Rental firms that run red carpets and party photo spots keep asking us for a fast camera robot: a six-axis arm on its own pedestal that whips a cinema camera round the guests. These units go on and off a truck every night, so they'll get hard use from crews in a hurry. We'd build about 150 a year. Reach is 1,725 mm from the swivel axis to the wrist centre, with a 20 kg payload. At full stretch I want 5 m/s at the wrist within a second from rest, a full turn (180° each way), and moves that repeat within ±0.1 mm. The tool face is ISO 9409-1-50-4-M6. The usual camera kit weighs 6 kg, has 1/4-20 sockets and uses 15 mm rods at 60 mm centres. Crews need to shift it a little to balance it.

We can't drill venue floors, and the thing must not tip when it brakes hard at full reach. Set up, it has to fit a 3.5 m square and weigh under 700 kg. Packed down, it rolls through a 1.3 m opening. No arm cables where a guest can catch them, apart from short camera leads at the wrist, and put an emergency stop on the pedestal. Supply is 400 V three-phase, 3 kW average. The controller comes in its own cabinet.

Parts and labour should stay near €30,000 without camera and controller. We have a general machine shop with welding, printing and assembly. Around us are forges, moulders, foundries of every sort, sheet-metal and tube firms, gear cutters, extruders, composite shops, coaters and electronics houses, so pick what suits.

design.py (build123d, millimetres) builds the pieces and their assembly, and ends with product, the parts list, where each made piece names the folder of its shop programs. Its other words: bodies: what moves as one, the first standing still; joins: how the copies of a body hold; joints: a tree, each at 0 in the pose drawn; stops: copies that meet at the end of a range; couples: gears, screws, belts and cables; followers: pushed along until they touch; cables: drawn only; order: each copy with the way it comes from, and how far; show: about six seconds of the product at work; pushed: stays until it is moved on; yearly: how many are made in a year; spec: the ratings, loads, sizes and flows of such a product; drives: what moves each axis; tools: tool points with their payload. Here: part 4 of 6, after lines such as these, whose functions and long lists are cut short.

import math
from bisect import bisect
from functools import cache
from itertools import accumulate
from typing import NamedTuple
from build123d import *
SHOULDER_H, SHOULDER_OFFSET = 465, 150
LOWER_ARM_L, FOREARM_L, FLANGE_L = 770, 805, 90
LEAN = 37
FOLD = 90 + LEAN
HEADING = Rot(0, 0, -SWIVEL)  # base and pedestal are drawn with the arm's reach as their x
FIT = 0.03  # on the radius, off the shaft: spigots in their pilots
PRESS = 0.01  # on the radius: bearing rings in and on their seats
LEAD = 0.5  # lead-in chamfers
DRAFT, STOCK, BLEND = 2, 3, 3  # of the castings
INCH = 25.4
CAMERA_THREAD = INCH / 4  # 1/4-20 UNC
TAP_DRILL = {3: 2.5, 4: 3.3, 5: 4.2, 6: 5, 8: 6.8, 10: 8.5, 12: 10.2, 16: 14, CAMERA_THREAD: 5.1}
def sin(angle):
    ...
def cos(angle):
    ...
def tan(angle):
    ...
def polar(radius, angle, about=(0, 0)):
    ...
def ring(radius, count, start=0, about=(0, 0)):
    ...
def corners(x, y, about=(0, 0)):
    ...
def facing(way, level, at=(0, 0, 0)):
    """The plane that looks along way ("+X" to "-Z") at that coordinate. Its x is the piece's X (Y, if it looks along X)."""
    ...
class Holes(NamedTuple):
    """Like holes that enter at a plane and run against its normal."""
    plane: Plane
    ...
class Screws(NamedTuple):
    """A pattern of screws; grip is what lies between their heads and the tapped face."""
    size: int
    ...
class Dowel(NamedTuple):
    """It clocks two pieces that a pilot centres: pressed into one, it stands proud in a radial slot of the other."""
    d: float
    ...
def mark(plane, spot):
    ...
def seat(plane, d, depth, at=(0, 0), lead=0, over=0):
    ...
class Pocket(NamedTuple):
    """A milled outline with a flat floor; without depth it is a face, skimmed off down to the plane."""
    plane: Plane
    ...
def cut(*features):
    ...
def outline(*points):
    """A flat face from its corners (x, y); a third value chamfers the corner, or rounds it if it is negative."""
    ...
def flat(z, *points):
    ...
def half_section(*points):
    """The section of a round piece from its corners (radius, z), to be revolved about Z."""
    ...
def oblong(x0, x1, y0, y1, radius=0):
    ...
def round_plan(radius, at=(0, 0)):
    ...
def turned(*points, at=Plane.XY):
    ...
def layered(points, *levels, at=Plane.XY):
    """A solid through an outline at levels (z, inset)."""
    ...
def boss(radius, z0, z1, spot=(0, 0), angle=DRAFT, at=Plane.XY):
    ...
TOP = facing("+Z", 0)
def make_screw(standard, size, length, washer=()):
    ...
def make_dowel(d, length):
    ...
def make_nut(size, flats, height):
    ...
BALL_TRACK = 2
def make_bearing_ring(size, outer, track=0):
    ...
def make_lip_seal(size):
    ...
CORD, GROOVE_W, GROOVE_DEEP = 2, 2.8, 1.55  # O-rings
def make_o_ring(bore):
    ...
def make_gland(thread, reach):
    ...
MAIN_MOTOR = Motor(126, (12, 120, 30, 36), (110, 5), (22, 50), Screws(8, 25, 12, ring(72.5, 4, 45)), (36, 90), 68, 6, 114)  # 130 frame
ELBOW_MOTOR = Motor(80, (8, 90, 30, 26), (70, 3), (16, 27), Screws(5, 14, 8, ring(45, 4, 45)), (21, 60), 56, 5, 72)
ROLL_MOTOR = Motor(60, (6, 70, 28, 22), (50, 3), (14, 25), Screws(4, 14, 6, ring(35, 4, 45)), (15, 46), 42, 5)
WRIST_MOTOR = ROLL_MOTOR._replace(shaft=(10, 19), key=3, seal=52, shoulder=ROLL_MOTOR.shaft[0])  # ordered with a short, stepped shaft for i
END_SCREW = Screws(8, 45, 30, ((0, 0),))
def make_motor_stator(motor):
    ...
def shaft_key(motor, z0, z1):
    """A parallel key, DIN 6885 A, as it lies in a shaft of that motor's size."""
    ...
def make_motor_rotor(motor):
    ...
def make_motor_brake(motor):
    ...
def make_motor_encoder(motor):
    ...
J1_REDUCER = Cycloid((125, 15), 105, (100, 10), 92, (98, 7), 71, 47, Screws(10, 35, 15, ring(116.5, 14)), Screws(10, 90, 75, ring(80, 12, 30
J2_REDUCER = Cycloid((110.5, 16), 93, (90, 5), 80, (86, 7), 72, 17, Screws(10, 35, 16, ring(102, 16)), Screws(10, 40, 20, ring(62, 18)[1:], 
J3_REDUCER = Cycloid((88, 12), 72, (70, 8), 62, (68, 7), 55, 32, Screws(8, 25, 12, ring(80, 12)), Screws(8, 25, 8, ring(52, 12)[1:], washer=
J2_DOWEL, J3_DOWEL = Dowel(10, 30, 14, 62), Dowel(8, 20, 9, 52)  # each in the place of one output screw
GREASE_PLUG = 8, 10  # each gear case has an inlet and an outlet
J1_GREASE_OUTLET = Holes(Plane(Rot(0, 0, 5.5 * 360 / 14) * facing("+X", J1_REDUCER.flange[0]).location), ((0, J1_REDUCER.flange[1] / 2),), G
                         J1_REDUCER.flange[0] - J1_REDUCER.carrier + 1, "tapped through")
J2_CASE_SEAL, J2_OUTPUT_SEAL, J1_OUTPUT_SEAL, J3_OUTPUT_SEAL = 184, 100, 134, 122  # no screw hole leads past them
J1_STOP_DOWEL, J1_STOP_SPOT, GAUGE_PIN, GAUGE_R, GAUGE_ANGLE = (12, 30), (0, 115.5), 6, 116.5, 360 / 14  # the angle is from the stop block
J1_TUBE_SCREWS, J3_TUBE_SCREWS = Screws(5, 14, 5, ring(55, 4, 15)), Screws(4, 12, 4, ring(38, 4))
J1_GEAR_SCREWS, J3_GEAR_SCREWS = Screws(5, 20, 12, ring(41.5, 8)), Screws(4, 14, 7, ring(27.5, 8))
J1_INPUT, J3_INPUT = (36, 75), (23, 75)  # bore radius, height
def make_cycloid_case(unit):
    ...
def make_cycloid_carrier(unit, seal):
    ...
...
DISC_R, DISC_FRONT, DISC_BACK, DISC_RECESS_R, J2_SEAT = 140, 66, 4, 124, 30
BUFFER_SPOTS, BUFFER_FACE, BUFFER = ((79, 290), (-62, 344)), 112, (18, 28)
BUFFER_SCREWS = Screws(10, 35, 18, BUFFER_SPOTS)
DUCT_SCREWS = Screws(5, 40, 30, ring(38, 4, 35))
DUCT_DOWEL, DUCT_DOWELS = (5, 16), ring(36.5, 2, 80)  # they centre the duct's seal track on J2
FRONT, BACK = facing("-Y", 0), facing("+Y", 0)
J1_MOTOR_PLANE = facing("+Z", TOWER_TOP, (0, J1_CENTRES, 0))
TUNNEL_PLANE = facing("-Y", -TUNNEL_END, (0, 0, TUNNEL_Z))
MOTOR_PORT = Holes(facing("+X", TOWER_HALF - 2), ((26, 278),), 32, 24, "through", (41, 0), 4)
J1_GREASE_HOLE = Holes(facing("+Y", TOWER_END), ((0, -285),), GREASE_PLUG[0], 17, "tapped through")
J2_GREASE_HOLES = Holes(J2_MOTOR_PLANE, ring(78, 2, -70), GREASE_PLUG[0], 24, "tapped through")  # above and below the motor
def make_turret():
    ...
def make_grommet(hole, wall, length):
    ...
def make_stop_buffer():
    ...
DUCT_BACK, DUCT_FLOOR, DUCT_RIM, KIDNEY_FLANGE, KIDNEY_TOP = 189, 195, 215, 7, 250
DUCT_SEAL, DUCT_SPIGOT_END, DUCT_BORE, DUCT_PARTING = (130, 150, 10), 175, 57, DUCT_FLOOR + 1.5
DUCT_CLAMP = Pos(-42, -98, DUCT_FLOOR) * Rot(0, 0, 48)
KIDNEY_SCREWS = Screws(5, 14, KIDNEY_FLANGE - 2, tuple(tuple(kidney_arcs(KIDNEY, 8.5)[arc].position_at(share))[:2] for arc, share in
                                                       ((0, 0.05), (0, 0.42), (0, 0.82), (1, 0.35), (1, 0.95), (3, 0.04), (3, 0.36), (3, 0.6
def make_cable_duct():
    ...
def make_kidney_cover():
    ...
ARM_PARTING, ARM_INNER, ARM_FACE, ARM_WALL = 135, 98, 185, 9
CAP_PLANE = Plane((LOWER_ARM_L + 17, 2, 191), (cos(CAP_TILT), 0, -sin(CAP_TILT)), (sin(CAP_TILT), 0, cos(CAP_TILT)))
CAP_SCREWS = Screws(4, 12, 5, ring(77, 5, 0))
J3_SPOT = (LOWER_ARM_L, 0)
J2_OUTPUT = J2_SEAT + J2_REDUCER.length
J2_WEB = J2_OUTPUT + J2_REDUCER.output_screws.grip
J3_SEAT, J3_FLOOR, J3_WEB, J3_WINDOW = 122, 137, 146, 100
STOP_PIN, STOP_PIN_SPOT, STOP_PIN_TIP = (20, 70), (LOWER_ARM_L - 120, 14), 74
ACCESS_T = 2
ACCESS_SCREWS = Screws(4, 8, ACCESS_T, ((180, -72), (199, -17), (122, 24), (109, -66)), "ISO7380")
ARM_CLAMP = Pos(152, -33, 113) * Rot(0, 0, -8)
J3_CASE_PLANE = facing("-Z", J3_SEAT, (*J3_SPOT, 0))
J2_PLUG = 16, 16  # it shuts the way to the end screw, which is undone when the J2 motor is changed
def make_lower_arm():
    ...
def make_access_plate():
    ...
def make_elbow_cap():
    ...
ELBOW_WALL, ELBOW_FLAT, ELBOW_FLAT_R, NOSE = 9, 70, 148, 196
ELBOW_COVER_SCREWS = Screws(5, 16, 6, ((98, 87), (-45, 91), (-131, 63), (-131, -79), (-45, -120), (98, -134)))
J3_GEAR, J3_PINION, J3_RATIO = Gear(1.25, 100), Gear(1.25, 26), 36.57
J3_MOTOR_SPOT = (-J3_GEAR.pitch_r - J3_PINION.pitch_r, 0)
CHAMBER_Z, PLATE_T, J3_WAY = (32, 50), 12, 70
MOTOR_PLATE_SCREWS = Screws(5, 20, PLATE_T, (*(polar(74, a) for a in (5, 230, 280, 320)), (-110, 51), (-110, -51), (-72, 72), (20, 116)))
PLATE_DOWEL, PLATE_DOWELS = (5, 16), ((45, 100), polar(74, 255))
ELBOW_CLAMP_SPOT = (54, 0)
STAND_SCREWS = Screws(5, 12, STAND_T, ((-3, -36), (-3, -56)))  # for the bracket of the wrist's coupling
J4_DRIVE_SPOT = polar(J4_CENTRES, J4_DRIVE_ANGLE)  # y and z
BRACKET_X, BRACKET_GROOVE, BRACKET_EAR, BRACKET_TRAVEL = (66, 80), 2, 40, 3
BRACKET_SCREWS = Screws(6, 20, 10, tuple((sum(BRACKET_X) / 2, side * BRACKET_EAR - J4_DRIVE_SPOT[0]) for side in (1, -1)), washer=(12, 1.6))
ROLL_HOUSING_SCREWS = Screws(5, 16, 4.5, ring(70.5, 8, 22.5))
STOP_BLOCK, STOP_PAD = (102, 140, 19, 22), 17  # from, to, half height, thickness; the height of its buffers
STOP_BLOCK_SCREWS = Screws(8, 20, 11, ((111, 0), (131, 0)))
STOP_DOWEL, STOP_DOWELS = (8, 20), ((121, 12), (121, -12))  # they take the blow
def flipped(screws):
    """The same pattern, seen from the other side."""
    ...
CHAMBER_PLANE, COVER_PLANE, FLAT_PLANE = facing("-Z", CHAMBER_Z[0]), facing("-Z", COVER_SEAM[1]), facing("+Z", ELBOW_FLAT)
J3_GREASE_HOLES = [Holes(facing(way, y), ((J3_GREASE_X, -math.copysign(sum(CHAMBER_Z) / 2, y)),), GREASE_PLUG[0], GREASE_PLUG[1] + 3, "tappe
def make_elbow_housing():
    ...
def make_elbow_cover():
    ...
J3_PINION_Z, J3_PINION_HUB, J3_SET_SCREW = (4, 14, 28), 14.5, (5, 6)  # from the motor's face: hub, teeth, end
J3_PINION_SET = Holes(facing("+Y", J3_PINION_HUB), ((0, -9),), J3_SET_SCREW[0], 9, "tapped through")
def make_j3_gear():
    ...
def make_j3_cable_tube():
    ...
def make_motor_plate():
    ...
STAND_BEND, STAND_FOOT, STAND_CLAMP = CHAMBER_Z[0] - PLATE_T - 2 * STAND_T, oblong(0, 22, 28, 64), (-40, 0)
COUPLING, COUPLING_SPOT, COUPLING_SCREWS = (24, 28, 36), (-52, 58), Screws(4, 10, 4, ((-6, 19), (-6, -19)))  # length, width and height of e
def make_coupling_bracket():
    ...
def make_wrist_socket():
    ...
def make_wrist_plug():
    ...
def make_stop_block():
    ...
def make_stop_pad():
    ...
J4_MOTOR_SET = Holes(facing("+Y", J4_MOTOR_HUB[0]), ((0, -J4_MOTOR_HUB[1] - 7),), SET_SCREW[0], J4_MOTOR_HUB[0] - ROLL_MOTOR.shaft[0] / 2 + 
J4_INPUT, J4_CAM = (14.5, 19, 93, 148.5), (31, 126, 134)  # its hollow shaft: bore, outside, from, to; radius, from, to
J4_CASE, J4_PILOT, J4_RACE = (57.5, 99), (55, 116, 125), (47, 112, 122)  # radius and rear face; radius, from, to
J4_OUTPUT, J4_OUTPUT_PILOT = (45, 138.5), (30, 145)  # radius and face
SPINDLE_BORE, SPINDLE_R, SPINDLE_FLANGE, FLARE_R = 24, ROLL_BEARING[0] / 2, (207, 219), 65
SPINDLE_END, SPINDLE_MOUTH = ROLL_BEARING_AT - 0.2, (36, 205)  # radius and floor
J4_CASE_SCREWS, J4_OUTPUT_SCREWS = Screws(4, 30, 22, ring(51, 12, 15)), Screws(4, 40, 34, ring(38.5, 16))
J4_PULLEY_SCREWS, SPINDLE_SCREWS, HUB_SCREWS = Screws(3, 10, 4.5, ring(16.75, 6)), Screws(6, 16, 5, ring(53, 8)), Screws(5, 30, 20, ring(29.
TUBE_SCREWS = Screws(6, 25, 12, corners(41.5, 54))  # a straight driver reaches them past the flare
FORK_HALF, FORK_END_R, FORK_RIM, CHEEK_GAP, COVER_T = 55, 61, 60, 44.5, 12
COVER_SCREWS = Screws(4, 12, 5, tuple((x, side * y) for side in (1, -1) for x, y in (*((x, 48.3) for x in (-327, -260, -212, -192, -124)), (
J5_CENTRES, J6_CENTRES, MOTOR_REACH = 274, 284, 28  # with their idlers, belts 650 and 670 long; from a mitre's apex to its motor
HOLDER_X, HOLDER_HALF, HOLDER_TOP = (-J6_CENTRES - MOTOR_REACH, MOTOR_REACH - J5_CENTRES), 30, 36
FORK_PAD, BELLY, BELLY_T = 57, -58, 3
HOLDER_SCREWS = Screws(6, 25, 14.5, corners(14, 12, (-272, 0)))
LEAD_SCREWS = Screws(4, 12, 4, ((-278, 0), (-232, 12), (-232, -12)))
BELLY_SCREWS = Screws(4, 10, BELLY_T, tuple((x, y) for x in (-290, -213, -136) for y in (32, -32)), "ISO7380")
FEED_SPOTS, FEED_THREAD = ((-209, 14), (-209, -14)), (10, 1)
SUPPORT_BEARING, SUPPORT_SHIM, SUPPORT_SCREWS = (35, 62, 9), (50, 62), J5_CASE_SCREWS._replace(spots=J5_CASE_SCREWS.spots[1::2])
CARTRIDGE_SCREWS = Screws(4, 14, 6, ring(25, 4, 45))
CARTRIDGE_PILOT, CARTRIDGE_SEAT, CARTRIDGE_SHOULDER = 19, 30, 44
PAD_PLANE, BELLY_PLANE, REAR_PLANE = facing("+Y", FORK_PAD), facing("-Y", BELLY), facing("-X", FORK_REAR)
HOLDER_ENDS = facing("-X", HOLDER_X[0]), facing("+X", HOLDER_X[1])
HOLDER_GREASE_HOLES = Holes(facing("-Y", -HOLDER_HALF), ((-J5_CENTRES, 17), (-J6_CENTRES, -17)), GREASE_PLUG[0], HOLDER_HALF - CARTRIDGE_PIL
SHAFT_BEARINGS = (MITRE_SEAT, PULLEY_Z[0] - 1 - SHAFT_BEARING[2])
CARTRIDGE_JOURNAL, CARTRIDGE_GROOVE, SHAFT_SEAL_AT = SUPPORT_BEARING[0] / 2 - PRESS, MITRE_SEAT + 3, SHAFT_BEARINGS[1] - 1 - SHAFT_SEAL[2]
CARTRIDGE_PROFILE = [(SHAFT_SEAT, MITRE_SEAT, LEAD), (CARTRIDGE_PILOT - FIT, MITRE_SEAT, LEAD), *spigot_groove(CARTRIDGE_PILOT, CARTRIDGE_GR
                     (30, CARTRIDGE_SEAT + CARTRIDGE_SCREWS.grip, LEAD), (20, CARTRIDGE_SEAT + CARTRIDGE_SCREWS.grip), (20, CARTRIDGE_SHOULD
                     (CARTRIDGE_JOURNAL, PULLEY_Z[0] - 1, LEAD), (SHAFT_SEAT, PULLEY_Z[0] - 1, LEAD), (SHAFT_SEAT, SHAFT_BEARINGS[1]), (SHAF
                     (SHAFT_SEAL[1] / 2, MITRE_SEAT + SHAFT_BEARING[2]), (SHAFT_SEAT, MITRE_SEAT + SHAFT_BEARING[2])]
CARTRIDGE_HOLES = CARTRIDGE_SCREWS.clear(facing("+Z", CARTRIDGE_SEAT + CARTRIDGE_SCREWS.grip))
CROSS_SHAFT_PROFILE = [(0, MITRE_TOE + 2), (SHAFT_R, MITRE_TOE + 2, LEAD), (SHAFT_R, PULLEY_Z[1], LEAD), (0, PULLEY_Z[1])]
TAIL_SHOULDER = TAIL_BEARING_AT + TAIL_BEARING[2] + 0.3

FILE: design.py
J5_SHAFT_PROFILE = [(0, TAIL_BEARING_AT + 0.5), (TAIL_BEARING[0] / 2 - PRESS / 2, TAIL_BEARING_AT + 0.5, LEAD), (TAIL_BEARING[0] / 2 - PRESS / 2, TAIL_SHOULDER), (SHAFT_R, TAIL_SHOULDER), (SHAFT_R, CAM_HUB[1] - 3),
                    (COLLAR_R, CAM_HUB[1] - 3, LEAD), (COLLAR_R, CAM_HUB[1]), (SHAFT_R, CAM_HUB[1]), (SHAFT_R, PULLEY_Z[1], LEAD), (0, PULLEY_Z[1])]
KEY_SEATS, J5_KEY_SEATS = ([Pocket(facing("+X", SHAFT_R), oblong(-WRIST_MOTOR.key / 2, WRIST_MOTOR.key / 2, z, z + KEY_L, WRIST_MOTOR.key / 2), 0.6 * WRIST_MOTOR.key, 0) for z in (inner, PULLEY_KEY)]
                           for inner in (MITRE_KEY, CAM_KEY))


@cache
def make_cartridge():
    return round_piece(CARTRIDGE_PROFILE, CARTRIDGE_HOLES)


@cache
def make_cross_shaft():
    return round_piece(CROSS_SHAFT_PROFILE, *KEY_SEATS)


def make_j5_input_shaft():
    return round_piece(J5_SHAFT_PROFILE, *J5_KEY_SEATS)


@cache
def make_key():
    with BuildPart() as key:
        add(shaft_key(WRIST_MOTOR, 0, KEY_L))
    return key.part


# ---------------------------------------------------------------- wrist body and tool flange
BARREL_R, BARREL_HALF, WAIST_R, NECK_R, J6_FACE = 51, 42.5, 45, 41.5, 52
J6_PLANE = facing("-Y", -J6_FACE)
J5_WALL, CUP_PLANE = 8, facing("+Z", CUP_FACE)  # the wall under the flexspline begins there


@cache
def wrist_blank():
    side = [(0, BARREL_HALF + 5), (BARREL_R, BARREL_HALF + 5), (BARREL_R, 25, -4), (WAIST_R, 16, -6)]
    with BuildPart() as body:
        revolve(half_section(*((p[0], -p[1], *p[2:]) for p in side), *side[::-1]))
        add(turned((0, 0), (36, 0), (NECK_R, 38, -20), (NECK_R, J6_FACE + 5), (0, J6_FACE + 5), at=facing("-Y", 0)))
        stock = oblong(-J6_FACE - STOCK, 60, -BARREL_HALF - STOCK, BARREL_HALF + STOCK)
        add(layered(stock, (-60, 1.4), (0, 0), (60, 1.4), at=facing("+X", 0)), mode=Mode.INTERSECT)
    return body.part


WRIST_FACES = [Pocket(plane, round_plan(56)) for plane in (facing("+Z", BARREL_HALF), facing("-Z", -BARREL_HALF), J6_PLANE)]
WRIST_CUTS = [seat(facing("+Z", BARREL_HALF), WRIST_BEARING[1] - 2 * PRESS, BARREL_HALF - WRIST_BEARING_AT, lead=LEAD), seat(facing("+Z", WRIST_BEARING_AT), WRIST_BEARING[1] - 6, 0.7),
              seat(facing("+Z", WRIST_BEARING_AT - 0.7), 2 * CUP_BOSS[1], WRIST_BEARING_AT - 0.7 - CUP_FACE), seat(CUP_PLANE, TAIL_BEARING[1] - PRESS, CUP_FACE - TAIL_BEARING_AT, lead=0.3),
              seat(facing("+Z", TAIL_BEARING_AT), TAIL_BEARING[1] - 4, 0.5), J5_OUTPUT_SCREWS.tapped(CUP_PLANE, CUP_FACE - J5_WALL), Holes(CUP_PLANE, J5_DOWELS, J5_DOWEL[0], J5_DOWEL_DEEP, "reamed"),
              seat(facing("-Z", -BARREL_HALF), 62, BARREL_HALF - CARTRIDGE_SEAT), seat(facing("-Z", -CARTRIDGE_SEAT), 2 * CARTRIDGE_PILOT, CARTRIDGE_SEAT + J5_WALL, lead=1),
              CARTRIDGE_SCREWS.tapped(facing("-Z", -CARTRIDGE_SEAT)), seat(J6_PLANE, 2 * WAVE_SPIGOT[0], WAVE_SPIGOT[1] + 0.3, lead=1),
              seat(J6_PLANE.offset(-WAVE_SPIGOT[1]), 2 * WAVE_COVER[0] + 1, WAVE_COVER[1] - WAVE_SPIGOT[1] + 0.5),
              seat(J6_PLANE.offset(-WAVE_COVER[1]), 2 * WAVE_NOSE[0] + 1, J6_FACE - WAVE_COVER[1] - MITRE_TOE + 1.5), WAVE_SCREWS.tapped(J6_PLANE)]
WRIST_MARKS = [mark(facing("+X", BARREL_R), (0, BARREL_HALF - 6)), mark(facing("+X", NECK_R), (4 - J6_FACE, 0))]
WRIST_GREASE_HOLES = [Holes(facing(way, level, (0, 0, -6)), ((0, 0),), GREASE_PLUG[0], GREASE_PLUG[1] + 3, "tapped", over=1) for way, level in (("+Y", WAIST_R), ("-X", -WAIST_R))]
WRIST_GREASE_WAYS = [hole._replace(d=TAP_DRILL[hole.d], depth=WAIST_R - CARTRIDGE_PILOT + 1, kind="through") for hole in WRIST_GREASE_HOLES]


def make_wrist_body():
    with BuildPart() as body:
        add(wrist_blank())
        cut(*WRIST_FACES, *WRIST_CUTS, *WRIST_MARKS, *WRIST_GREASE_WAYS)
        cut(*WRIST_GREASE_HOLES)
    return body.part


# ISO 9409-1-50-4-M6, drawn from its face
FLANGE_T, FLANGE_R, FLANGE_RECESS, FLANGE_PIN = FLANGE_L - J6_FACE - WAVE_L, 31.5, (15.75, 6), (6, 14)
POST_SCREWS, FLANGE_PIN_SPOT = Screws(6, 20, 12, ring(25, 4, 45)), ((25, 0),)
FLANGE_PROFILE = [(0, -FLANGE_T - 2.5), (WAVE_PILOT - FIT, -FLANGE_T - 2.5, LEAD), (WAVE_PILOT - FIT, -FLANGE_T), (FLANGE_R, -FLANGE_T, LEAD), (FLANGE_R, 0, LEAD), (FLANGE_RECESS[0], 0, LEAD),
                  (FLANGE_RECESS[0], -FLANGE_RECESS[1]), (0, -FLANGE_RECESS[1])]
FLANGE_HOLES_ISO = [WAVE_OUTPUT_SCREWS.clear(TOP, FLANGE_T), POST_SCREWS.tapped(TOP, FLANGE_T), Holes(TOP, FLANGE_PIN_SPOT, FLANGE_PIN[0], FLANGE_PIN[1] / 2, "reamed", lead=0.3)]
FLANGE_MARK = mark(facing("+X", FLANGE_R), (0, 2.5 - FLANGE_T))


def make_tool_flange():
    return round_piece(FLANGE_PROFILE, *FLANGE_HOLES_ISO, FLANGE_MARK)


# ---------------------------------------------------------------- camera mount: drawn from the flange's face, x along the lens, y toward the near side, z down
POST_R, POST_FLANGE_R, POST_L = 17, 34, 63
CLAMP_TOP, GROOVE_Z, CLAMP_BOTTOM, CLAMP_X, CLAMP_HALF = 61, 75, 85, (-42, 32), 37  # short in front, so that the camera can go back far enough to balance its lens
CLAMP_STEP, CLAMP_STEP_HALF = 54, 24  # round the post
DOVETAIL_HALF, DOVETAIL = 27, 60  # at its widest; flank angle
CAMERA_Z, CAMERA_X, CAMERA_HALF, LENS_Z = (91, 242), (-74, 42), 50, 146
SLIDE_X, SHOE_X, SHOE_T = (-52, 84), (-74, 42), 26
ROD_D, ROD_BORE, ROD_X, ROD_SPOTS = 15, 12, (0, 98), ((30, 255), (-30, 255))  # 15 mm rods at 60 centres
POST_END_SCREWS, POST_DOWEL = Screws(6, 20, 5.5, ring(11, 5)[1:]), Dowel(6, 16, 5, 11)
CAMERA_REACH, CAMERA_SOCKET = 4.5, 5.5  # ISO 1222: how far a screw stands out, and the depth of the camera's steel bushes
CAMERA_TOP_SCREWS = Screws(CAMERA_THREAD, INCH / 2, INCH / 2 - CAMERA_REACH, ((-36, 0), (-4, 0), (28, 0)))
CAMERA_FOOT_SCREWS = Screws(CAMERA_THREAD, 3 / 4 * INCH, 3 / 4 * INCH - CAMERA_REACH, ((-30, 0), (20, 0)))
KNOB_THREAD, CLAMP_KNOB, ROD_KNOB_X = 6, (16, 80), 12
POST_PROFILE = [(0, -4), (FLANGE_RECESS[0] - FIT, -4, LEAD), (FLANGE_RECESS[0] - FIT, 0), (POST_FLANGE_R, 0, LEAD), (POST_FLANGE_R, POST_SCREWS.grip, 1), (POST_R - FIT, POST_SCREWS.grip, -2),
                (POST_R - FIT, POST_L, LEAD), (0, POST_L)]
POST_HOLES = [POST_SCREWS.clear(facing("+Z", POST_SCREWS.grip)), Holes(facing("+Z", POST_SCREWS.grip), FLANGE_PIN_SPOT, FLANGE_PIN[0] + 0.02, POST_SCREWS.grip), POST_END_SCREWS.tapped(facing("+Z", POST_L)),
              POST_DOWEL.hole(facing("+Z", POST_L))._replace(kind="blind")]


def dovetail(play, z1):
    """The slide's section, in y and z."""
    wide = DOVETAIL_HALF - play
    narrow = wide - (z1 - GROOVE_Z) / tan(DOVETAIL)
    return (wide, GROOVE_Z), (narrow, z1), (-narrow, z1), (-wide, GROOVE_Z)


SLIDE_PLAY, SLIDE_HALF, SLIDE_TOP = 0.1, 30, GROOVE_Z + 1
LOCK_SCREWS = Screws(5, 30, 30 + CLAMP_STEP - SLIDE_TOP, ring(26, 2, 45), "ISO4017")  # beside the post, where a spanner reaches them: they press the slide down on its flanks
CAMERA_CLAMP_CUTS = [seat(facing("-Z", CLAMP_STEP), 2 * POST_R, POST_L - CLAMP_STEP, lead=LEAD), POST_END_SCREWS.clear(facing("+Z", GROOVE_Z), GROOVE_Z - POST_L),
                     LOCK_SCREWS.tapped(facing("-Z", CLAMP_STEP), GROOVE_Z - CLAMP_STEP),
                     Holes(facing("+Y", CLAMP_HALF), ((CLAMP_KNOB[0], -CLAMP_KNOB[1]),), KNOB_THREAD, 16, "tapped through")]
CAMERA_CLAMP_PLAN, POST_DOWEL_SLOT = oblong(*CLAMP_X, -CLAMP_HALF, CLAMP_HALF, 6), POST_DOWEL.slot(facing("-Z", POST_L))
SLIDE_HOLES = CAMERA_TOP_SCREWS.clear(facing("-Z", SLIDE_TOP), CAMERA_Z[0] - SLIDE_TOP)
SLIDE_STOPS = Screws(4, 8, 0, ((SLIDE_X[0] + 4.5, 0), (SLIDE_X[1] - 6, 0)))  # their heads keep the camera from sliding out
SLIDE_CUTS = [SLIDE_HOLES, SLIDE_STOPS.tapped(SLIDE_HOLES.plane)]
SLIDE_PLAN = oblong(*SLIDE_X, -SLIDE_HALF, SLIDE_HALF)
SHOE_PLAN = oblong(*SHOE_X, -CAMERA_HALF, CAMERA_HALF, 6)
SHOE_CUTS = [CAMERA_FOOT_SCREWS.clear(facing("+Z", CAMERA_Z[1] + SHOE_T), SHOE_T), Pocket(facing("+Z", CAMERA_Z[1] + SHOE_T), oblong(-64, -44, -40, 40, 6), 16),
             Holes(facing("+X", SHOE_X[1]), ROD_SPOTS, ROD_D + 0.05, SHOE_X[1] - ROD_X[0] + 1, "reamed", lead=LEAD),
             *(Holes(facing(way, side * CAMERA_HALF), ((ROD_KNOB_X, -side * ROD_SPOTS[0][1]),), KNOB_THREAD, 15, "tapped through") for way, side in (("+Y", 1), ("-Y", -1)))]
SHOE_GROOVES = [Pocket(facing("+X", SHOE_X[1]), oblong(-CAMERA_HALF, CAMERA_HALF, z - 1.5, z + 1.5), 1.5) for z in range(ROD_SPOTS[0][1] - 6, CAMERA_Z[1] + SHOE_T - 3, 6)]
CAMERA_HOLES = [Holes(facing(way, z), pattern.spots, CAMERA_THREAD, CAMERA_SOCKET, "tapped") for way, z, pattern in zip(("-Z", "+Z"), CAMERA_Z, (CAMERA_TOP_SCREWS, CAMERA_FOOT_SCREWS))]
LENS_AXIS = facing("+X", 0, (0, 0, LENS_Z))
FOCUS_GEAR, FOCUS_RING, FOCUS_X, FOCUS_ANGLE = Gear(0.8, 62), Gear(0.8, 142), (98, 107), 34
FOCUS_SPOT = polar(FOCUS_RING.pitch_r + FOCUS_GEAR.pitch_r, FOCUS_ANGLE, (0, LENS_Z))
FOCUS_PLUG, FOCUS_PLUG_L = Plane((55, FOCUS_SPOT[0], 203), (0, 1, 0), (-sin(25), 0, -cos(25))), 46
CAMERA_PLUG, ROD_CLAMP_X = (-100, 28, 228), (50, 76)  # the end of the plug in the camera's back


def make_camera_post():
    return round_piece(POST_PROFILE, *POST_HOLES)


def make_camera_clamp():
    with BuildPart() as clamp:
        extrude(flat(CLAMP_TOP, *CAMERA_CLAMP_PLAN), CLAMP_BOTTOM - CLAMP_TOP)
        extrude(flat(CLAMP_STEP, *oblong(-CLAMP_STEP_HALF, CLAMP_STEP_HALF, -CLAMP_HALF, CLAMP_HALF)), CLAMP_TOP - CLAMP_STEP)
        extrude(facing("+X", 0) * outline(*dovetail(0, CLAMP_BOTTOM)), 100, both=True, mode=Mode.SUBTRACT)
        cut(*CAMERA_CLAMP_CUTS, POST_DOWEL_SLOT)
    return clamp.part


def make_camera_slide():
    with BuildPart() as slide:
        extrude(facing("+X", SLIDE_X[0]) * outline(*dovetail(SLIDE_PLAY, CLAMP_BOTTOM + 0.1)), SLIDE_X[1] - SLIDE_X[0])
        extrude(flat(CLAMP_BOTTOM + 0.1, *SLIDE_PLAN), CAMERA_Z[0] - CLAMP_BOTTOM - 0.1)
        split(bisect_by=facing("+Z", SLIDE_TOP))
        cut(*SLIDE_CUTS)
    return slide.part


def make_camera_shoe():
    with BuildPart() as shoe:
        extrude(flat(CAMERA_Z[1], *SHOE_PLAN), SHOE_T)
        cut(*SHOE_CUTS, *SHOE_GROOVES)
    return shoe.part


@cache
def make_lens_rod():
    with BuildPart() as rod:
        with BuildSketch():
            Circle(ROD_D / 2)
            Circle(ROD_BORE / 2, mode=Mode.SUBTRACT)
        extrude(amount=ROD_X[1] - ROD_X[0])
    return rod.part


KNOB_STUD = 25  # it holds the clamp's knob outside the camera's flank


@cache
def make_knob():
    """From the point of its stud."""
    r = KNOB_THREAD / 2
    with BuildPart() as knob:
        revolve(half_section((0, 0), (r, r / tan(DOVETAIL)), (r, KNOB_STUD), (6, KNOB_STUD), (6, KNOB_STUD + 2), (14, KNOB_STUD + 2, 1), (14, KNOB_STUD + 10, 1.5), (4, KNOB_STUD + 10), (3, KNOB_STUD + 9), (0, KNOB_STUD + 9)))
        with BuildSketch(Plane.XY.offset(KNOB_STUD)):
            with PolarLocations(17, 6):
                Circle(5)
        extrude(amount=12, mode=Mode.SUBTRACT)
    return knob.part


def make_camera_body():
    (x0, x1), (top, bottom), half = CAMERA_X, CAMERA_Z, CAMERA_HALF
    side = facing("+Y", half)
    with BuildPart() as body:
        extrude(facing("-Y", 0) * outline((x0, top, 2), (x1, top, 4), (x1, bottom, 4), (x0 + 20, bottom), (x0 + 20, bottom - 28), (x0, bottom - 28, 2)), half, both=True)
        cut(*(Pocket(side, oblong(x, x + 3, -top - 34, -top - 8), 2) for x in range(-30, 30, 8)), Pocket(side, oblong(x0 + 5, x0 + 7, -bottom + 30, -top - 2), 1))
        extrude(side * outline(*oblong(-62, 16, -bottom + 32, -top - 48, 5)), 5)
        add([boss(r, half, half + 7, (x, -z), 0, facing("+Y", 0)) for x, z, r in ((-38, 192, 8), (-6, 196, 4))])
        add(turned((0, CAMERA_PLUG[0]), (3, CAMERA_PLUG[0]), (4.5, CAMERA_PLUG[0] + 14), (4.5, x0 + 20), (0, x0 + 20), at=facing("+X", 0, CAMERA_PLUG)))
        cut(*(Pocket(facing("+X", x1), oblong(-40, 40, z, z + 3), 3) for z in range(206, 236, 7)), *CAMERA_HOLES)
    return body.part


def make_lens_mount():
    with BuildPart() as mount:
        add(turned((0, CAMERA_X[1]), (44, CAMERA_X[1]), (44, 50), (41, 50), (41, 58, 1), (0, 58), at=LENS_AXIS))
        for angle in (20, 200):
            extrude(Plane(LENS_AXIS.location * Rot(0, 0, angle)).offset(49) * outline(*oblong(38, 58, -7, 7, 3)), 8)
        extrude(LENS_AXIS.offset(CAMERA_X[1]) * outline(*oblong(-47, 47, -34, 34, 6)), 2)
        add([boss(3.5, CAMERA_X[1] + 2, CAMERA_X[1] + 5, spot, 0, LENS_AXIS) for spot in corners(42, 28)])  # the heads of its screws
    return mount.part


def make_lens():
    barrel = [(0, 58), (38, 58), (38, 66), (47, 70), (47, 78), (52, 78, 1), (52, 88, 1), (50, 88), (50, 96), (FOCUS_RING.tip_r, 96), (FOCUS_RING.tip_r, 109), (54, 109), (54, 114), (58, 116), (58, 130), (56, 130), (56, 133),
              (61, 134), (61, 152, 1.5), (55, 152), (53, 146), (24, 128), (0, 128)]
    return round_piece(barrel, teeth=(FOCUS_RING, 96, 109))


def make_lens_glass():
    with BuildPart() as glass:
        add(turned((0, 128), (23, 128), (23, 130), (11, 135, -28), (0, 135), at=LENS_AXIS))
    return glass.part


def make_focus_motor():
    along = facing("+X", 0)
    with BuildPart() as motor:
        add(turned((0, 62), (14, 62, 1), (14, FOCUS_X[0]), (3, FOCUS_X[0]), (3, FOCUS_X[1]), (5, FOCUS_X[1]), (5, FOCUS_X[1] + 1.5), (0, FOCUS_X[1] + 1.5), at=facing("+X", 0, (0, *FOCUS_SPOT))))
        with BuildSketch(along.offset(80)):
            with Locations(FOCUS_SPOT, ROD_SPOTS[0]):
                Circle(12.5)
            make_hull()
            with Locations(ROD_SPOTS[0]):
                Circle(ROD_D / 2, mode=Mode.SUBTRACT)
        extrude(amount=16)
        add(boss(5, 38, 62, (88, -ROD_SPOTS[0][1] - 4), 0, facing("+Y", 0)))
        add(boss(4.5, 52, 63, (FOCUS_SPOT[0], 196), 0, along))
        add(turned((0, 0), (6.5, 0, 1), (6.5, FOCUS_PLUG_L - 14), (3.5, FOCUS_PLUG_L), (0, FOCUS_PLUG_L), at=FOCUS_PLUG))
    return motor.part


def make_rod_clamp():
    """On the far rod, for accessories; drawn on that rod's axis."""
    x0, x1 = ROD_CLAMP_X
    with BuildPart() as clamp:
        extrude(facing("+X", x0) * outline(*oblong(-11, 11, -18, 12, 6)), x1 - x0)
        extrude(flat(12, *oblong(x1 - 18, x1 + 12, -4, 4, 3.5)), 4)
        cut(Holes(facing("+X", x1), ((0, 0),), ROD_D, x1 - x0), *(Pocket(facing("+Y", 11), oblong(x, x + 2, -12, 18), 1) for x in (x0 + 7, x1 - 9)))
    return clamp.part


def make_focus_gear():
    spokes = Holes(facing("+Z", FOCUS_X[1] - FOCUS_X[0]), ring(15.5, 8), 8.5, 9)
    return round_piece(oblong(3, FOCUS_GEAR.tip_r, 0, FOCUS_X[1] - FOCUS_X[0]), spokes, teeth=(FOCUS_GEAR, 0, FOCUS_X[1] - FOCUS_X[0]))


# The bracket for the camera leads has the fork's axes.
LEAD_FOOT = FORK_PAD + LEAD_SCREWS.grip
LEAD_BRACKET_PLAN = ((-298, FORK_PAD), (-225, FORK_PAD), (-225, LEAD_FOOT), (-256, LEAD_FOOT, -5.5), (-256, 80, -5.5), (-241, 80), (-241, 87), (-270, 87), (-266, 76, -5.5), (-266, LEAD_FOOT, -5.5),
                     (-293, LEAD_FOOT, -5.5), (-303, 73), (-306, 70))
LEAD_BRACKET_HALF, LEAD_EYE = 19, (-248, 0)
LEAD_EYE_HOLE = Holes(facing("+Y", 87), (LEAD_EYE,), 7, 7)
LEAD_BRACKET_HOLES = [LEAD_SCREWS.clear(facing("+Y", LEAD_FOOT)), LEAD_EYE_HOLE]


def make_lead_bracket():
    with BuildPart() as bracket:
        extrude(outline(*LEAD_BRACKET_PLAN), LEAD_BRACKET_HALF, both=True)
        cut(*LEAD_BRACKET_HOLES)
    return bracket.part


@cache
def make_feed_through():
    with BuildPart() as socket:
        with BuildSketch():
            RegularPolygon(7, 6, major_radius=False)
        extrude(amount=4)
        revolve(half_section((0, -12), (FEED_THREAD[0] / 2, -12, LEAD), (FEED_THREAD[0] / 2, 4), (5.5, 4), (5.5, 15, 1), (0, 15)))
        add(boss(4, 0, 14, (0, 9), 0, facing("+X", 0)))
    return socket.part


# ---------------------------------------------------------------- where the pieces stand
def on(frame, plane):
    return frame * plane.location


def raised(frame, z, turn=0):
    return frame * Pos(0, 0, z) * Rot(0, 0, turn)


def meshed(gear, pinion, line):
    """How far a pinion is turned, that stands in direction line from its gear."""
    return line + 180 + (180 + line * gear.teeth) / pinion.teeth


OVER = Rot(180, 0, 0)
FLOOR_PLATE, DECK = raised(PEDESTAL, FLOOR_PLATE_Z[0]), raised(PEDESTAL, SKIN_TOP)
OUTRIGGERS = [raised(FLOOR_PLATE, 0, 45 + 90 * k) for k in range(4)]
FEET = [arm * Pos(FOOT_AT, 0, 0) for arm in OUTRIGGERS]
OUTRIGGER_ENDS = [on(arm, facing(way, x, (0, 0, OUTRIGGER_Z))) for way, x in (("+X", OUTRIGGER[1]), ("-X", OUTRIGGER[0])) for arm in OUTRIGGERS]
STIRRUPS = [on(arm, facing("+X", x - STIRRUP_T / 2)) for arm in OUTRIGGERS for x in STIRRUP_AT]
SLIDE_PADS = [arm * Pos(x, 0, -depth) for x, depth in ((SLIDE_PAD_AT, STIRRUP_PLAY), (STIRRUP_AT[0], STIRRUP_WINDOW)) for arm in OUTRIGGERS]
PLUNGERS = [on(stirrup, PLUNGER_HOLE.plane) for stirrup in STIRRUPS[1::2]]
EARTH, STOP_SOCKET = DECK * Pos(*EARTH_SCREW.spots[0]), DECK * Pos(*STOP_SOCKET_SPOT)
FOOT_NUT = (FOOT_THREAD, 30, 18)
CASTORS, SENSORS = ([FLOOR_PLATE * place for place in places] for places in (CASTOR_PLACES, SENSOR_PLACES))
BUTTON = FACETS[3] * Pos(*STOP_BUTTON.spots[0])

GLANDS, GLAND_REACH, GLAND_NUT = [CABLE_BOX * Pos(*spot) for spot in CABLE_BOX_HOLES.spots], 10, (SUPPLY_GLAND, 36, 5)

BASE = raised(HEADING, SKIN_TOP + MOUNT_PAD_T)
LID, CONNECTOR_PLATE = raised(BASE, BOX_H), on(BASE, PLATE_PLANE)
BATTERY_BOARD = LID * Pos(*BOARD_MIDDLE, -BOARD_GAP) * OVER
SOCKETS = [CONNECTOR_PLATE * Pos(*spot, CONNECTOR_T) for spot in SOCKET_SPOTS.values()]
J1 = raised(BASE, BASE_TOP)
J1_MOTOR = on(BASE, J1_MOTOR_PLANE) * OVER * Rot(0, 0, -90)
J1_ROTOR = raised(J1_MOTOR, 0, 180 / J1_PINION.teeth)
BUFFERS, PORT = on(BASE, FRONT.offset(BUFFER_FACE)), on(BASE, MOTOR_PORT.plane) * Pos(*MOTOR_PORT.spots[0])
DOG, DOG_AXIS = BASE * Pos(*DOG_AT), on(BASE, facing("+X", DOG_AT[0], DOG_AT))
J1_STOP = on(J1, facing("-Y", J1_STOP_FACE, (0, 0, J1_REDUCER.flange[1])))

SHOULDER = BASE * Pos(SHOULDER_OFFSET, 0, SHOULDER_H) * Rot(90, 0, 0)
ARM = raised(SHOULDER, 0, 90 + LEAN)
J2, J2_MOTOR = raised(SHOULDER, J2_SEAT), raised(SHOULDER, J2_SEAT - J2_MOTOR_GAP, -90)
ACCESS, CAP, J3 = raised(ARM, ARM_FACE - ACCESS_T), on(ARM, CAP_PLANE), on(ARM, J3_CASE_PLANE)

ELBOW = ARM * Pos(*J3_SPOT) * Rot(0, 0, -FOLD)
J3_CARRIER, MOTOR_PLATE = on(ELBOW, facing("-Z", J3_SEAT)), on(ELBOW, CHAMBER_PLANE)
J3_MOTOR = ELBOW * Pos(*J3_MOTOR_SPOT, CHAMBER_Z[0] - PLATE_T)
J3_ROTOR = raised(J3_MOTOR, 0, 180 / J3_PINION.teeth)
STAND = on(ELBOW, Plane((-CLAMP_R, 0, 0), (0, 0, 1), (-1, 0, 0)))
WRIST_COUPLING = STAND * Pos(*COUPLING_SPOT) * OVER
CLAMPS = [BASE * BASE_CLAMP, SHOULDER * DUCT_CLAMP, ARM * ARM_CLAMP, STAND * Pos(*STAND_CLAMP) * OVER, MOTOR_PLATE * Pos(*ELBOW_CLAMP_SPOT, PLATE_T)]
INSERTS = [on(clamp, facing("+X", 0, (0, 0, CLAMP_R))) for clamp in CLAMPS]
STOP_PADS = [ELBOW * Pos(0, side * STOP_BLOCK[2], ELBOW_FLAT + STOP_BLOCK[3] / 2) * Rot(90 - 90 * side, 0, 0) for side in (1, -1)]
BRACKET = on(ELBOW, facing("+X", BRACKET_X[0], (0, *J4_DRIVE_SPOT)))
J4_MOTOR = raised(BRACKET, 0, -90)
J4_MOTOR_PULLEY = raised(J4_MOTOR, -BRACKET_X[0])
J4 = on(ELBOW, facing("+X", 0))

WRIST = ELBOW * Pos(FOREARM_L, 0, 0)
CHEEKS = [WRIST, WRIST * OVER]
J6_MOTOR, J5_MOTOR = on(WRIST, HOLDER_ENDS[0]) * OVER, on(WRIST, HOLDER_ENDS[1]) * Rot(0, 180, 0)
CARTRIDGES = [WRIST * Pos(-J5_CENTRES, 0, 0), WRIST * Pos(-J6_CENTRES, 0, 0) * OVER, WRIST * OVER]
CROSS_SHAFTS = [raised(cartridge, 0, 180 / MITRE.teeth) for cartridge in CARTRIDGES]
J6 = on(WRIST, J6_PLANE)
MITRES = [*CROSS_SHAFTS, *(raised(motor, MOTOR_REACH) * OVER for motor in (J5_MOTOR, J6_MOTOR)), raised(J6, -J6_FACE)]
PULLEYS = [*CROSS_SHAFTS, WRIST]
SHAFT_BEARING_PLACES = [*(raised(cartridge, z) for cartridge in CARTRIDGES for z in SHAFT_BEARINGS), raised(WRIST, INPUT_BEARING_AT)]
KEYS = [*(raised(shaft, z) for shaft in CROSS_SHAFTS for z in (MITRE_KEY, PULLEY_KEY)), *(raised(mitre, MITRE_KEY) for mitre in MITRES[3:]), raised(WRIST, CAM_KEY), raised(WRIST, PULLEY_KEY)]
GREASE_PLUGS = [on(frame, holes.plane) * Pos(*spot) for frame, ports in ((J1, [J1_GREASE_OUTLET]), (BASE, [J1_GREASE_HOLE, J2_GREASE_HOLES]), (ELBOW, J3_GREASE_HOLES),
                                                                         (WRIST, [HOLDER_GREASE_HOLES, *WRIST_GREASE_HOLES])) for holes in ports for spot in holes.spots]
IDLERS = [cheek * Pos(*IDLER_SPOT) for cheek in CHEEKS]
FEEDS = [on(WRIST, PAD_PLANE) * Pos(*spot) * Rot(0, 0, turn) for spot, turn in zip(FEED_SPOTS, (215, 0))]
FLANGE = on(WRIST, facing("-Y", -FLANGE_L))
KNOBS = [on(FLANGE, facing("+Y", DOVETAIL_HALF - SLIDE_PLAY - (CLAMP_KNOB[1] - GROOVE_Z) / tan(DOVETAIL), (CLAMP_KNOB[0], 0, CLAMP_KNOB[1]))),
         *(on(FLANGE, facing(way, side * (ROD_SPOTS[0][0] + ROD_D / 2), (ROD_KNOB_X, 0, ROD_SPOTS[0][1]))) for way, side in (("+Y", 1), ("-Y", -1)))]


def set_screw_in(frame, hole, shaft_top, length=SET_SCREW[1]):
    return on(frame, hole.plane) * Pos(*hole.spots[0], shaft_top + length - hole.plane.origin.Y)


SET_SCREWS = [*(set_screw_in(frame, hole, SHAFT_R) for frames, hole in ((MITRES, MITRE_SET), (PULLEYS, PULLEY_SET)) for frame in frames),
              set_screw_in(J4_MOTOR_PULLEY, J4_MOTOR_SET, ROLL_MOTOR.shaft[0] / 2)]
J3_SET = set_screw_in(J3_ROTOR, J3_PINION_SET, ELBOW_MOTOR.shaft[0] / 2, J3_SET_SCREW[1])

O_RINGS = {  # bore and places
    "J1 output O-ring": (J1_OUTPUT_SEAL, raised(J1, J1_REDUCER.length - GROOVE_DEEP / 2)),
    "J1 tube O-ring": (2 * J1_TUBE[1] - 3, raised(J1, J1_REDUCER.back + J1_TUBE[2] - TUBE_GROOVES)),
    "J1 spigot O-ring": (2 * J1_REDUCER.bore - 3, raised(J1, J1_REDUCER.back + TUBE_GROOVES)),
    "Main motor O-ring": (MAIN_MOTOR.seal, raised(J1_MOTOR, -GROOVE_DEEP / 2), raised(J2_MOTOR, -GROOVE_DEEP / 2)),
    "J2 case O-ring": (J2_CASE_SEAL, raised(J2, GROOVE_DEEP / 2)),
    "J2 output O-ring": (J2_OUTPUT_SEAL, raised(ARM, J2_OUTPUT - GROOVE_DEEP / 2)),
    "J3 output O-ring": (J3_OUTPUT_SEAL, raised(J3_CARRIER, J3_REDUCER.length - GROOVE_DEEP / 2)),
    "J3 tube O-ring": (round(2 * J3_TUBE[1]) - 3, raised(J3_CARRIER, J3_REDUCER.back + J3_TUBE[2] - TUBE_GROOVES)),
    "J3 spigot O-ring": (2 * J3_REDUCER.bore - 3, raised(J3_CARRIER, J3_REDUCER.back + TUBE_GROOVES)),
    "J3 motor O-ring": (ELBOW_MOTOR.seal, raised(J3_MOTOR, -GROOVE_DEEP / 2)),
    "Wrist motor O-ring": (WRIST_MOTOR.seal, raised(J5_MOTOR, -GROOVE_DEEP / 2), raised(J6_MOTOR, -GROOVE_DEEP / 2)),
    "Cartridge O-ring": (2 * CARTRIDGE_PILOT - 3, *(raised(cartridge, CARTRIDGE_GROOVE) for cartridge in CARTRIDGES)),
    "J6 case O-ring": (2 * WAVE_SPIGOT[0] - 3, raised(J6, -WAVE_SPIGOT[1] / 2)),
}

SCREWED = {  # each pattern, and the tapped faces that it stands on
    "Stirrup screw": (STIRRUP_SCREW, *(on(stirrup, STIRRUP_HOLE.plane) for stirrup in STIRRUPS)),
    "Castor screw": (CASTOR_SCREWS, *(castor * OVER for castor in CASTORS)),
    "Sensor screw": (SENSOR_SCREWS, *(sensor * OVER for sensor in SENSORS)),
    "Deck screw": (DECK_SCREWS, DECK),
    "Panel screw": (PANEL_SCREWS, raised(PANELS[1], -FACET_T), raised(PANELS[3], -FACET_T)),
    "Rail screw": (RAIL_SCREWS, PANELS[1], PANELS[3]),
    "Door screw": (DOOR_SCREWS, PANELS[0]),
    "Earth screw": (EARTH_SCREW, DECK),
    "Base bolt": (BASE_BOLTS, BASE),
    "Lid screw": (LID_SCREWS._replace(spots=LID_SCREWS.spots[:4]), LID),
    "Cable guard screw": (CABLE_GUARD_SCREWS, LID),
    "Spacer screw": (SPACER_SCREWS, LID),
    "Board screw": (BOARD_SCREWS, BATTERY_BOARD),
    "Connector plate screw": (PLATE_SCREWS, CONNECTOR_PLATE),
    "Socket screw": (SOCKET_SCREWS, raised(CONNECTOR_PLATE, CONNECTOR_T)),
    "J1 case screw": (J1_CASE_SCREWS, J1),
    "J1 stop screw": (J1_STOP_SCREWS, J1),
    "J1 output screw": (J1_REDUCER.output_screws, raised(J1, J1_REDUCER.length) * OVER),
    "J1 gear screw, thread lock": (J1_GEAR_SCREWS, raised(J1, J1_INPUT[1])),
    "J1 tube screw": (J1_TUBE_SCREWS, raised(J1, J1_REDUCER.back) * OVER),
    "Main motor screw": (MAIN_MOTOR.screws, J1_MOTOR * OVER, J2_MOTOR * OVER),
    "Shaft end screw, thread lock": (END_SCREW, raised(J1_ROTOR, MAIN_MOTOR.shaft[1]), raised(J2_MOTOR, MAIN_MOTOR.shaft[1])),
    "J2 case screw": (J2_REDUCER.case_screws, J2),
    "J2 output screw": (J2_REDUCER.output_screws, raised(ARM, J2_OUTPUT)),
    "Buffer screw": (BUFFER_SCREWS, BUFFERS),
    "Duct screw": (DUCT_SCREWS, on(BASE, TUNNEL_PLANE)),
    "Kidney screw": (KIDNEY_SCREWS, raised(SHOULDER, DUCT_RIM)),
    "Clamp screw": (CLAMP_SCREWS, *CLAMPS),
    "Access screw, thread lock": (ACCESS_SCREWS, ACCESS),
    "Cap screw": (CAP_SCREWS, CAP),
    "J3 case screw": (J3_REDUCER.case_screws, J3),
    "J3 output screw": (J3_REDUCER.output_screws, raised(J3_CARRIER, J3_REDUCER.length)),
    "J3 gear screw, thread lock": (J3_GEAR_SCREWS, raised(J3_CARRIER, J3_INPUT[1])),
    "J3 tube screw": (J3_TUBE_SCREWS, raised(J3_CARRIER, J3_REDUCER.back) * OVER),
    "J3 motor screw": (ELBOW_MOTOR.screws, J3_MOTOR * OVER),
    "Motor plate screw": (MOTOR_PLATE_SCREWS, MOTOR_PLATE),
    "Coupling bracket screw": (STAND_SCREWS, raised(MOTOR_PLATE, PLATE_T)),
    "Coupling screw": (COUPLING_SCREWS, WRIST_COUPLING),
    "Stop block screw": (STOP_BLOCK_SCREWS, on(ELBOW, FLAT_PLANE)),
    "Elbow cover screw": (flipped(ELBOW_COVER_SCREWS), on(ELBOW, COVER_PLANE)),
    "Bracket screw": (BRACKET_SCREWS, raised(MOTOR_PLATE, PLATE_T - BRACKET_GROOVE)),
    "Small motor screw": (ROLL_MOTOR.screws, J4_MOTOR * OVER, J5_MOTOR * OVER, J6_MOTOR * OVER),
    "J4 pulley screw, thread lock": (J4_PULLEY_SCREWS, raised(J4, J4_INPUT[2]) * OVER),
    "J4 case screw": (J4_CASE_SCREWS, raised(J4, J4_PILOT[2]) * OVER),
    "J4 output screw, thread lock": (J4_OUTPUT_SCREWS, raised(J4, J4_OUTPUT[1])),
    "Roll hub screw, thread lock": (HUB_SCREWS, raised(J4, SPINDLE_END)),
    "Roll housing screw": (ROLL_HOUSING_SCREWS, raised(J4, NOSE)),
    "Spindle screw": (SPINDLE_SCREWS, raised(J4, SPINDLE_FLANGE[1]) * OVER),
    "Fork screw": (TUBE_SCREWS, on(WRIST, REAR_PLANE)),
    "Holder screw": (HOLDER_SCREWS, on(WRIST, facing("+Y", HOLDER_TOP))),
    "Lead bracket screw": (LEAD_SCREWS, on(WRIST, PAD_PLANE)),
    "Cartridge screw": (CARTRIDGE_SCREWS, *(raised(cartridge, CARTRIDGE_SEAT) for cartridge in CARTRIDGES)),
    "J5 case screw": (J5_CASE_SCREWS, raised(WRIST, CHEEK_SEAT)),
    "J5 spline screw, thread lock": (SPLINE_SCREWS, raised(WRIST, SPLINE_Z[0])),
    "J5 output screw, thread lock": (J5_OUTPUT_SCREWS, raised(WRIST, CUP_FACE)),
    "Support screw": (SUPPORT_SCREWS, raised(CHEEKS[1], CHEEK_SEAT)),
    "Idler screw, thread lock": (IDLER_SCREW, *(raised(cheek, IDLER_SEAT) for cheek in CHEEKS)),
    "J6 case screw": (WAVE_SCREWS, J6),
    "J6 output screw, thread lock": (WAVE_OUTPUT_SCREWS, raised(J6, WAVE_L)),
    "Fork cover screw": (COVER_SCREWS, *(raised(cheek, FORK_RIM) for cheek in CHEEKS)),
    "Belly screw, thread lock": (BELLY_SCREWS, on(WRIST, BELLY_PLANE)),
    "Post screw": (POST_SCREWS, FLANGE),
    "Post end screw, thread lock": (POST_END_SCREWS, raised(FLANGE, POST_L)),
    "Slide stop screw, thread lock": (SLIDE_STOPS, on(FLANGE, SLIDE_HOLES.plane)),
    "Slide lock screw": (LOCK_SCREWS, on(FLANGE, facing("-Z", CLAMP_STEP))),
    "Camera top screw, thread lock": (CAMERA_TOP_SCREWS, raised(FLANGE, CAMERA_Z[0]) * OVER),
    "Camera foot screw": (CAMERA_FOOT_SCREWS, raised(FLANGE, CAMERA_Z[1])),
}


DOWELS = {  # size and places
    "Base dowel": (BASE_DOWEL, *(BASE * Pos(*spot, 9 - BASE_DOWEL[1]) for spot in BASE_DOWELS)),
    "J1 stop dog pin": (DOG_PIN, raised(DOG_AXIS, PLATFORM_R - DOG_AT[0] - DOG_PIN[1])),
    "J1 stop dowel": (J1_STOP_DOWEL, J1 * Pos(*J1_STOP_SPOT)),
    "J2 dowel": (J2_DOWEL[:2], J2_DOWEL.on(raised(ARM, J2_OUTPUT))),
    "Duct dowel": (DUCT_DOWEL, *(on(BASE, TUNNEL_PLANE) * Pos(*spot, -DUCT_DOWEL[1] / 2) for spot in DUCT_DOWELS)),
    "J3 stop pin": (STOP_PIN, ARM * Pos(*STOP_PIN_SPOT, STOP_PIN_TIP)),
    "J3 dowel": (J3_DOWEL[:2], J3_DOWEL.on(raised(J3_CARRIER, J3_REDUCER.length))),
    "Stop block dowel": (STOP_DOWEL, *(on(ELBOW, FLAT_PLANE) * Pos(*spot, -STOP_DOWEL[1] / 2) for spot in STOP_DOWELS)),
    "Plate dowel": (PLATE_DOWEL, *(MOTOR_PLATE * Pos(*spot, -PLATE_DOWEL[1] / 2) for spot in PLATE_DOWELS)),
    "J5 dowel": (J5_DOWEL, *(WRIST * Pos(*spot, CUP_FACE - J5_DOWEL_DEEP) for spot in J5_DOWELS)),
    "Flange pin": (FLANGE_PIN, FLANGE * Pos(*FLANGE_PIN_SPOT[0], -FLANGE_PIN[1] / 2)),
    "Post dowel": (POST_DOWEL[:2], POST_DOWEL.on(raised(FLANGE, POST_L))),
}


def dowels(name):
    size, *places = DOWELS[name]
    return [place * make_dowel(*size) for place in places]


def screws(name):
    pattern, *faces = SCREWED[name]
    return [screw for face in faces for screw in pattern.on(face)]


def o_rings(name):
    bore, *places = O_RINGS[name]
    return [place * make_o_ring(bore) for place in places]


if __name__ == "__main__":
    assembly = Compound(children=[
        FLOOR_PLATE * make_floor_plate(),  # Floor plate-1
        *[place * make_stirrup() for place in STIRRUPS],  # Stirrup
        *[place * make_slide_pad() for place in SLIDE_PADS],  # Slide pad
        *[PEDESTAL * Pos(*spot, FLOOR_PLATE_Z[1]) * make_leg() for spot in corners(LEG_SPOT, LEG_SPOT)],  # Leg
        raised(DECK, -TOP_PLATE_T) * make_top_plate(),  # Top plate-1
        *[DECK * Pos(*spot) * make_mounting_pad() for spot in MOUNT_SPOTS],  # Mounting pad
        DECK * make_deck(),  # Deck-1
        EARTH * make_earth_lug(),  # Earth lug-1
        *[place * make_corner_facet() for place in FACETS[:3]],  # Corner facet
        FACETS[3] * make_button_facet(),  # Button facet-1
        PANELS[0] * make_front_panel(),  # Front panel-1
        *[PANELS[0] * under(row, 0) * make_door_strip() for row in DOOR_ROWS],  # Door strip
        *[place * under(row, FACET_T) * make_panel_strip() for place in PANELS[1::2] for row in PANEL_ROWS],  # Panel strip
        PANELS[2] * make_rear_panel(),  # Rear panel-1
        *[place * make_side_panel() for place in PANELS[1::2]],  # Side panel

        *[raised(place, -RAIL[2]) * make_cable_rail() for place in PANELS[1::2]],  # Cable rail
        raised(PANELS[0], PANEL_T) * make_door(),  # Door-1
        CABLE_BOX * make_cable_box(),  # Cable box-1
        *[raised(place, PANEL_T) * make_gland(SUPPLY_GLAND, GLAND_REACH) for place in GLANDS],  # Supply gland
        *[raised(place, -GLAND_NUT[2]) * make_nut(*GLAND_NUT) for place in GLANDS],  # Gland nut
        *[raised(place, OUTRIGGER_Z) * make_outrigger() for place in OUTRIGGERS],  # Outrigger
        *[raised(place, OUTRIGGER_Z) * make_foot_sleeve() for place in FEET],  # Foot sleeve
        *[place * make_tube_cap() for place in OUTRIGGER_ENDS],  # Tube cap
        *[raised(place, -FLOOR_PLATE_Z[0]) * make_levelling_foot() for place in FEET],  # Levelling foot
        *[raised(place, OUTRIGGER_Z + z) * make_nut(*FOOT_NUT) for z in (-OUTRIGGER_W / 2 - FOOT_NUT[2], OUTRIGGER_W / 2) for place in FEET],  # Foot nut
        *[place * make_plunger_body() for place in PLUNGERS],  # Index plunger
        *[place * make_plunger_pin() for place in PLUNGERS],  # Index plunger pin
        *[place * make_outrigger_sensor() for place in SENSORS],  # Outrigger sensor
        *[place * make_castor_fork() for place in CASTORS],  # Castor fork
        *[place * Pos(CASTOR_WHEEL[2], 0, CASTOR_WHEEL[0] - CASTOR_H) * Rot(90, 0, 0) * make_castor_wheel() for place in CASTORS],  # Castor wheel
        raised(BUTTON, FACET_T) * make_stop_button(),  # Stop button-1
        raised(BUTTON, FACET_T) * make_stop_mushroom(),  # Stop button head-1
        BUTTON * make_stop_contacts(),  # Stop button contacts-1
        STOP_SOCKET * make_stop_socket(),  # Stop lead socket-1
        *[place * make_harness_clamp() for place in CLAMPS],  # Harness clamp
        INSERTS[0] * make_clamp_insert(BUNDLES["Base"]),  # Base clamp insert-1
        *[place * make_clamp_insert(BUNDLES["Arm"]) for place in INSERTS[1:4]],  # Arm clamp insert
        INSERTS[4] * make_clamp_insert(BUNDLES["Elbow"]),  # Elbow clamp insert-1
        BASE * make_base(),  # Base-1
        LID * make_box_lid(),  # Box lid-1
        raised(LID, LID_T) * make_cable_guard(),  # Cable guard-1
        *[BATTERY_BOARD * Pos(*spot, -BOARD_GAP) * make_spacer() for spot in BOARD_SPOTS],  # Board spacer
        BATTERY_BOARD * make_battery_board(),  # Battery board-1
        CONNECTOR_PLATE * make_connector_plate(),  # Connector plate-1
        SOCKETS[0] * make_supply_socket(POWER_SIZE),  # Power socket-1
        SOCKETS[0] * make_supply_plug(POWER_SIZE),  # Power plug-1
        SOCKETS[1] * make_supply_socket(SIGNAL_SIZE),  # Signal socket-1
        SOCKETS[1] * make_supply_plug(SIGNAL_SIZE),  # Signal plug-1
        J1 * make_cycloid_case(J1_REDUCER),  # J1 reducer case-1
        J1 * make_cycloid_carrier(J1_REDUCER, J1_OUTPUT_SEAL),  # J1 reducer carrier-1
        J1 * make_cycloid_sleeve(J1_REDUCER, J1_INPUT),  # J1 reducer input-1
        raised(J1, J1_INPUT[1]) * make_j1_gear(),  # J1 centre gear-1
        raised(J1, J1_REDUCER.back) * make_j1_cable_tube(),  # J1 cable tube-1
        J1_STOP * make_j1_stop_block(),  # J1 stop block-1
        J1_STOP * make_j1_stop_buffer(),  # J1 stop buffer-1
        DOG * make_stop_dog(),  # J1 stop dog-1
        BASE * make_turret(),  # Turret-1
        PORT * make_grommet(MOTOR_PORT.d, 3, 10),  # Grommet-1
        *[place * make_screw("ISO4026", *GREASE_PLUG) for place in GREASE_PLUGS],  # Grease plug
        *[place * make_motor_stator(MAIN_MOTOR) for place in (J1_MOTOR, J2_MOTOR)],  # Main motor stator
        *[place * make_motor_rotor(MAIN_MOTOR) for place in (J1_ROTOR, J2_MOTOR)],  # Main motor rotor
        *[place * make_motor_brake(MAIN_MOTOR) for place in (J1_MOTOR, J2_MOTOR)],  # Main motor brake
        *[place * make_motor_encoder(MAIN_MOTOR) for place in (J1_MOTOR, J2_MOTOR)],  # Main motor encoder
        J1_ROTOR * make_j1_pinion(),  # J1 pinion-1
        raised(J1_MOTOR, PINION_JOURNAL[1]) * make_bearing_ring(PINION_BEARING, True, BALL_TRACK),  # Pinion bearing outer ring-1
        raised(J1_MOTOR, PINION_JOURNAL[1]) * make_bearing_ring(PINION_BEARING, False, BALL_TRACK),  # Pinion bearing inner ring-1
        J2 * make_cycloid_case(J2_REDUCER),  # J2 reducer case-1
        raised(ARM, J2_SEAT) * make_cycloid_carrier(J2_REDUCER, J2_OUTPUT_SEAL),  # J2 reducer carrier-1
        raised(J2_MOTOR, J2_MOTOR_GAP) * make_j2_input_gear(),  # J2 reducer input-1
        *[BUFFERS * Pos(*spot) * make_stop_buffer() for spot in BUFFER_SPOTS],  # J2 stop buffer
        SHOULDER * make_cable_duct(),  # Cable duct-1
        SHOULDER * make_kidney_cover(),  # Kidney cover-1
        ARM * make_lower_arm(),  # Lower arm-1
        raised(ARM, J2_WEB) * make_screw("ISO4026", *J2_PLUG),  # J2 plug-1
        raised(ARM, DUCT_SPIGOT_END) * make_lip_seal(DUCT_SEAL),  # Duct seal-1
        ACCESS * make_access_plate(),  # Access plate-1
        CAP * make_elbow_cap(),  # Elbow cap-1
        J3 * make_cycloid_case(J3_REDUCER),  # J3 reducer case-1
        J3_CARRIER * make_cycloid_carrier(J3_REDUCER, J3_OUTPUT_SEAL),  # J3 reducer carrier-1
        J3_CARRIER * make_cycloid_sleeve(J3_REDUCER, J3_INPUT),  # J3 reducer input-1
        raised(J3_CARRIER, J3_INPUT[1]) * make_j3_gear(),  # J3 centre gear-1
        raised(J3_CARRIER, J3_REDUCER.back) * make_j3_cable_tube(),  # J3 cable tube-1
        ELBOW * make_elbow_housing(),  # Elbow housing-1
        ELBOW * make_elbow_cover(),  # Elbow cover-1
        on(ELBOW, FLAT_PLANE) * make_stop_block(),  # J3 stop block-1
        *[place * make_stop_pad() for place in STOP_PADS],  # J3 stop buffer
        MOTOR_PLATE * make_motor_plate(),  # Motor plate-1
        STAND * make_coupling_bracket(),  # Coupling bracket-1
        WRIST_COUPLING * make_wrist_socket(),  # Wrist socket-1
        WRIST_COUPLING * make_wrist_plug(),  # Wrist plug-1
        J3_MOTOR * make_motor_stator(ELBOW_MOTOR),  # J3 motor stator-1
        J3_ROTOR * make_motor_rotor(ELBOW_MOTOR),  # J3 motor rotor-1
        J3_MOTOR * make_motor_brake(ELBOW_MOTOR),  # J3 motor brake-1
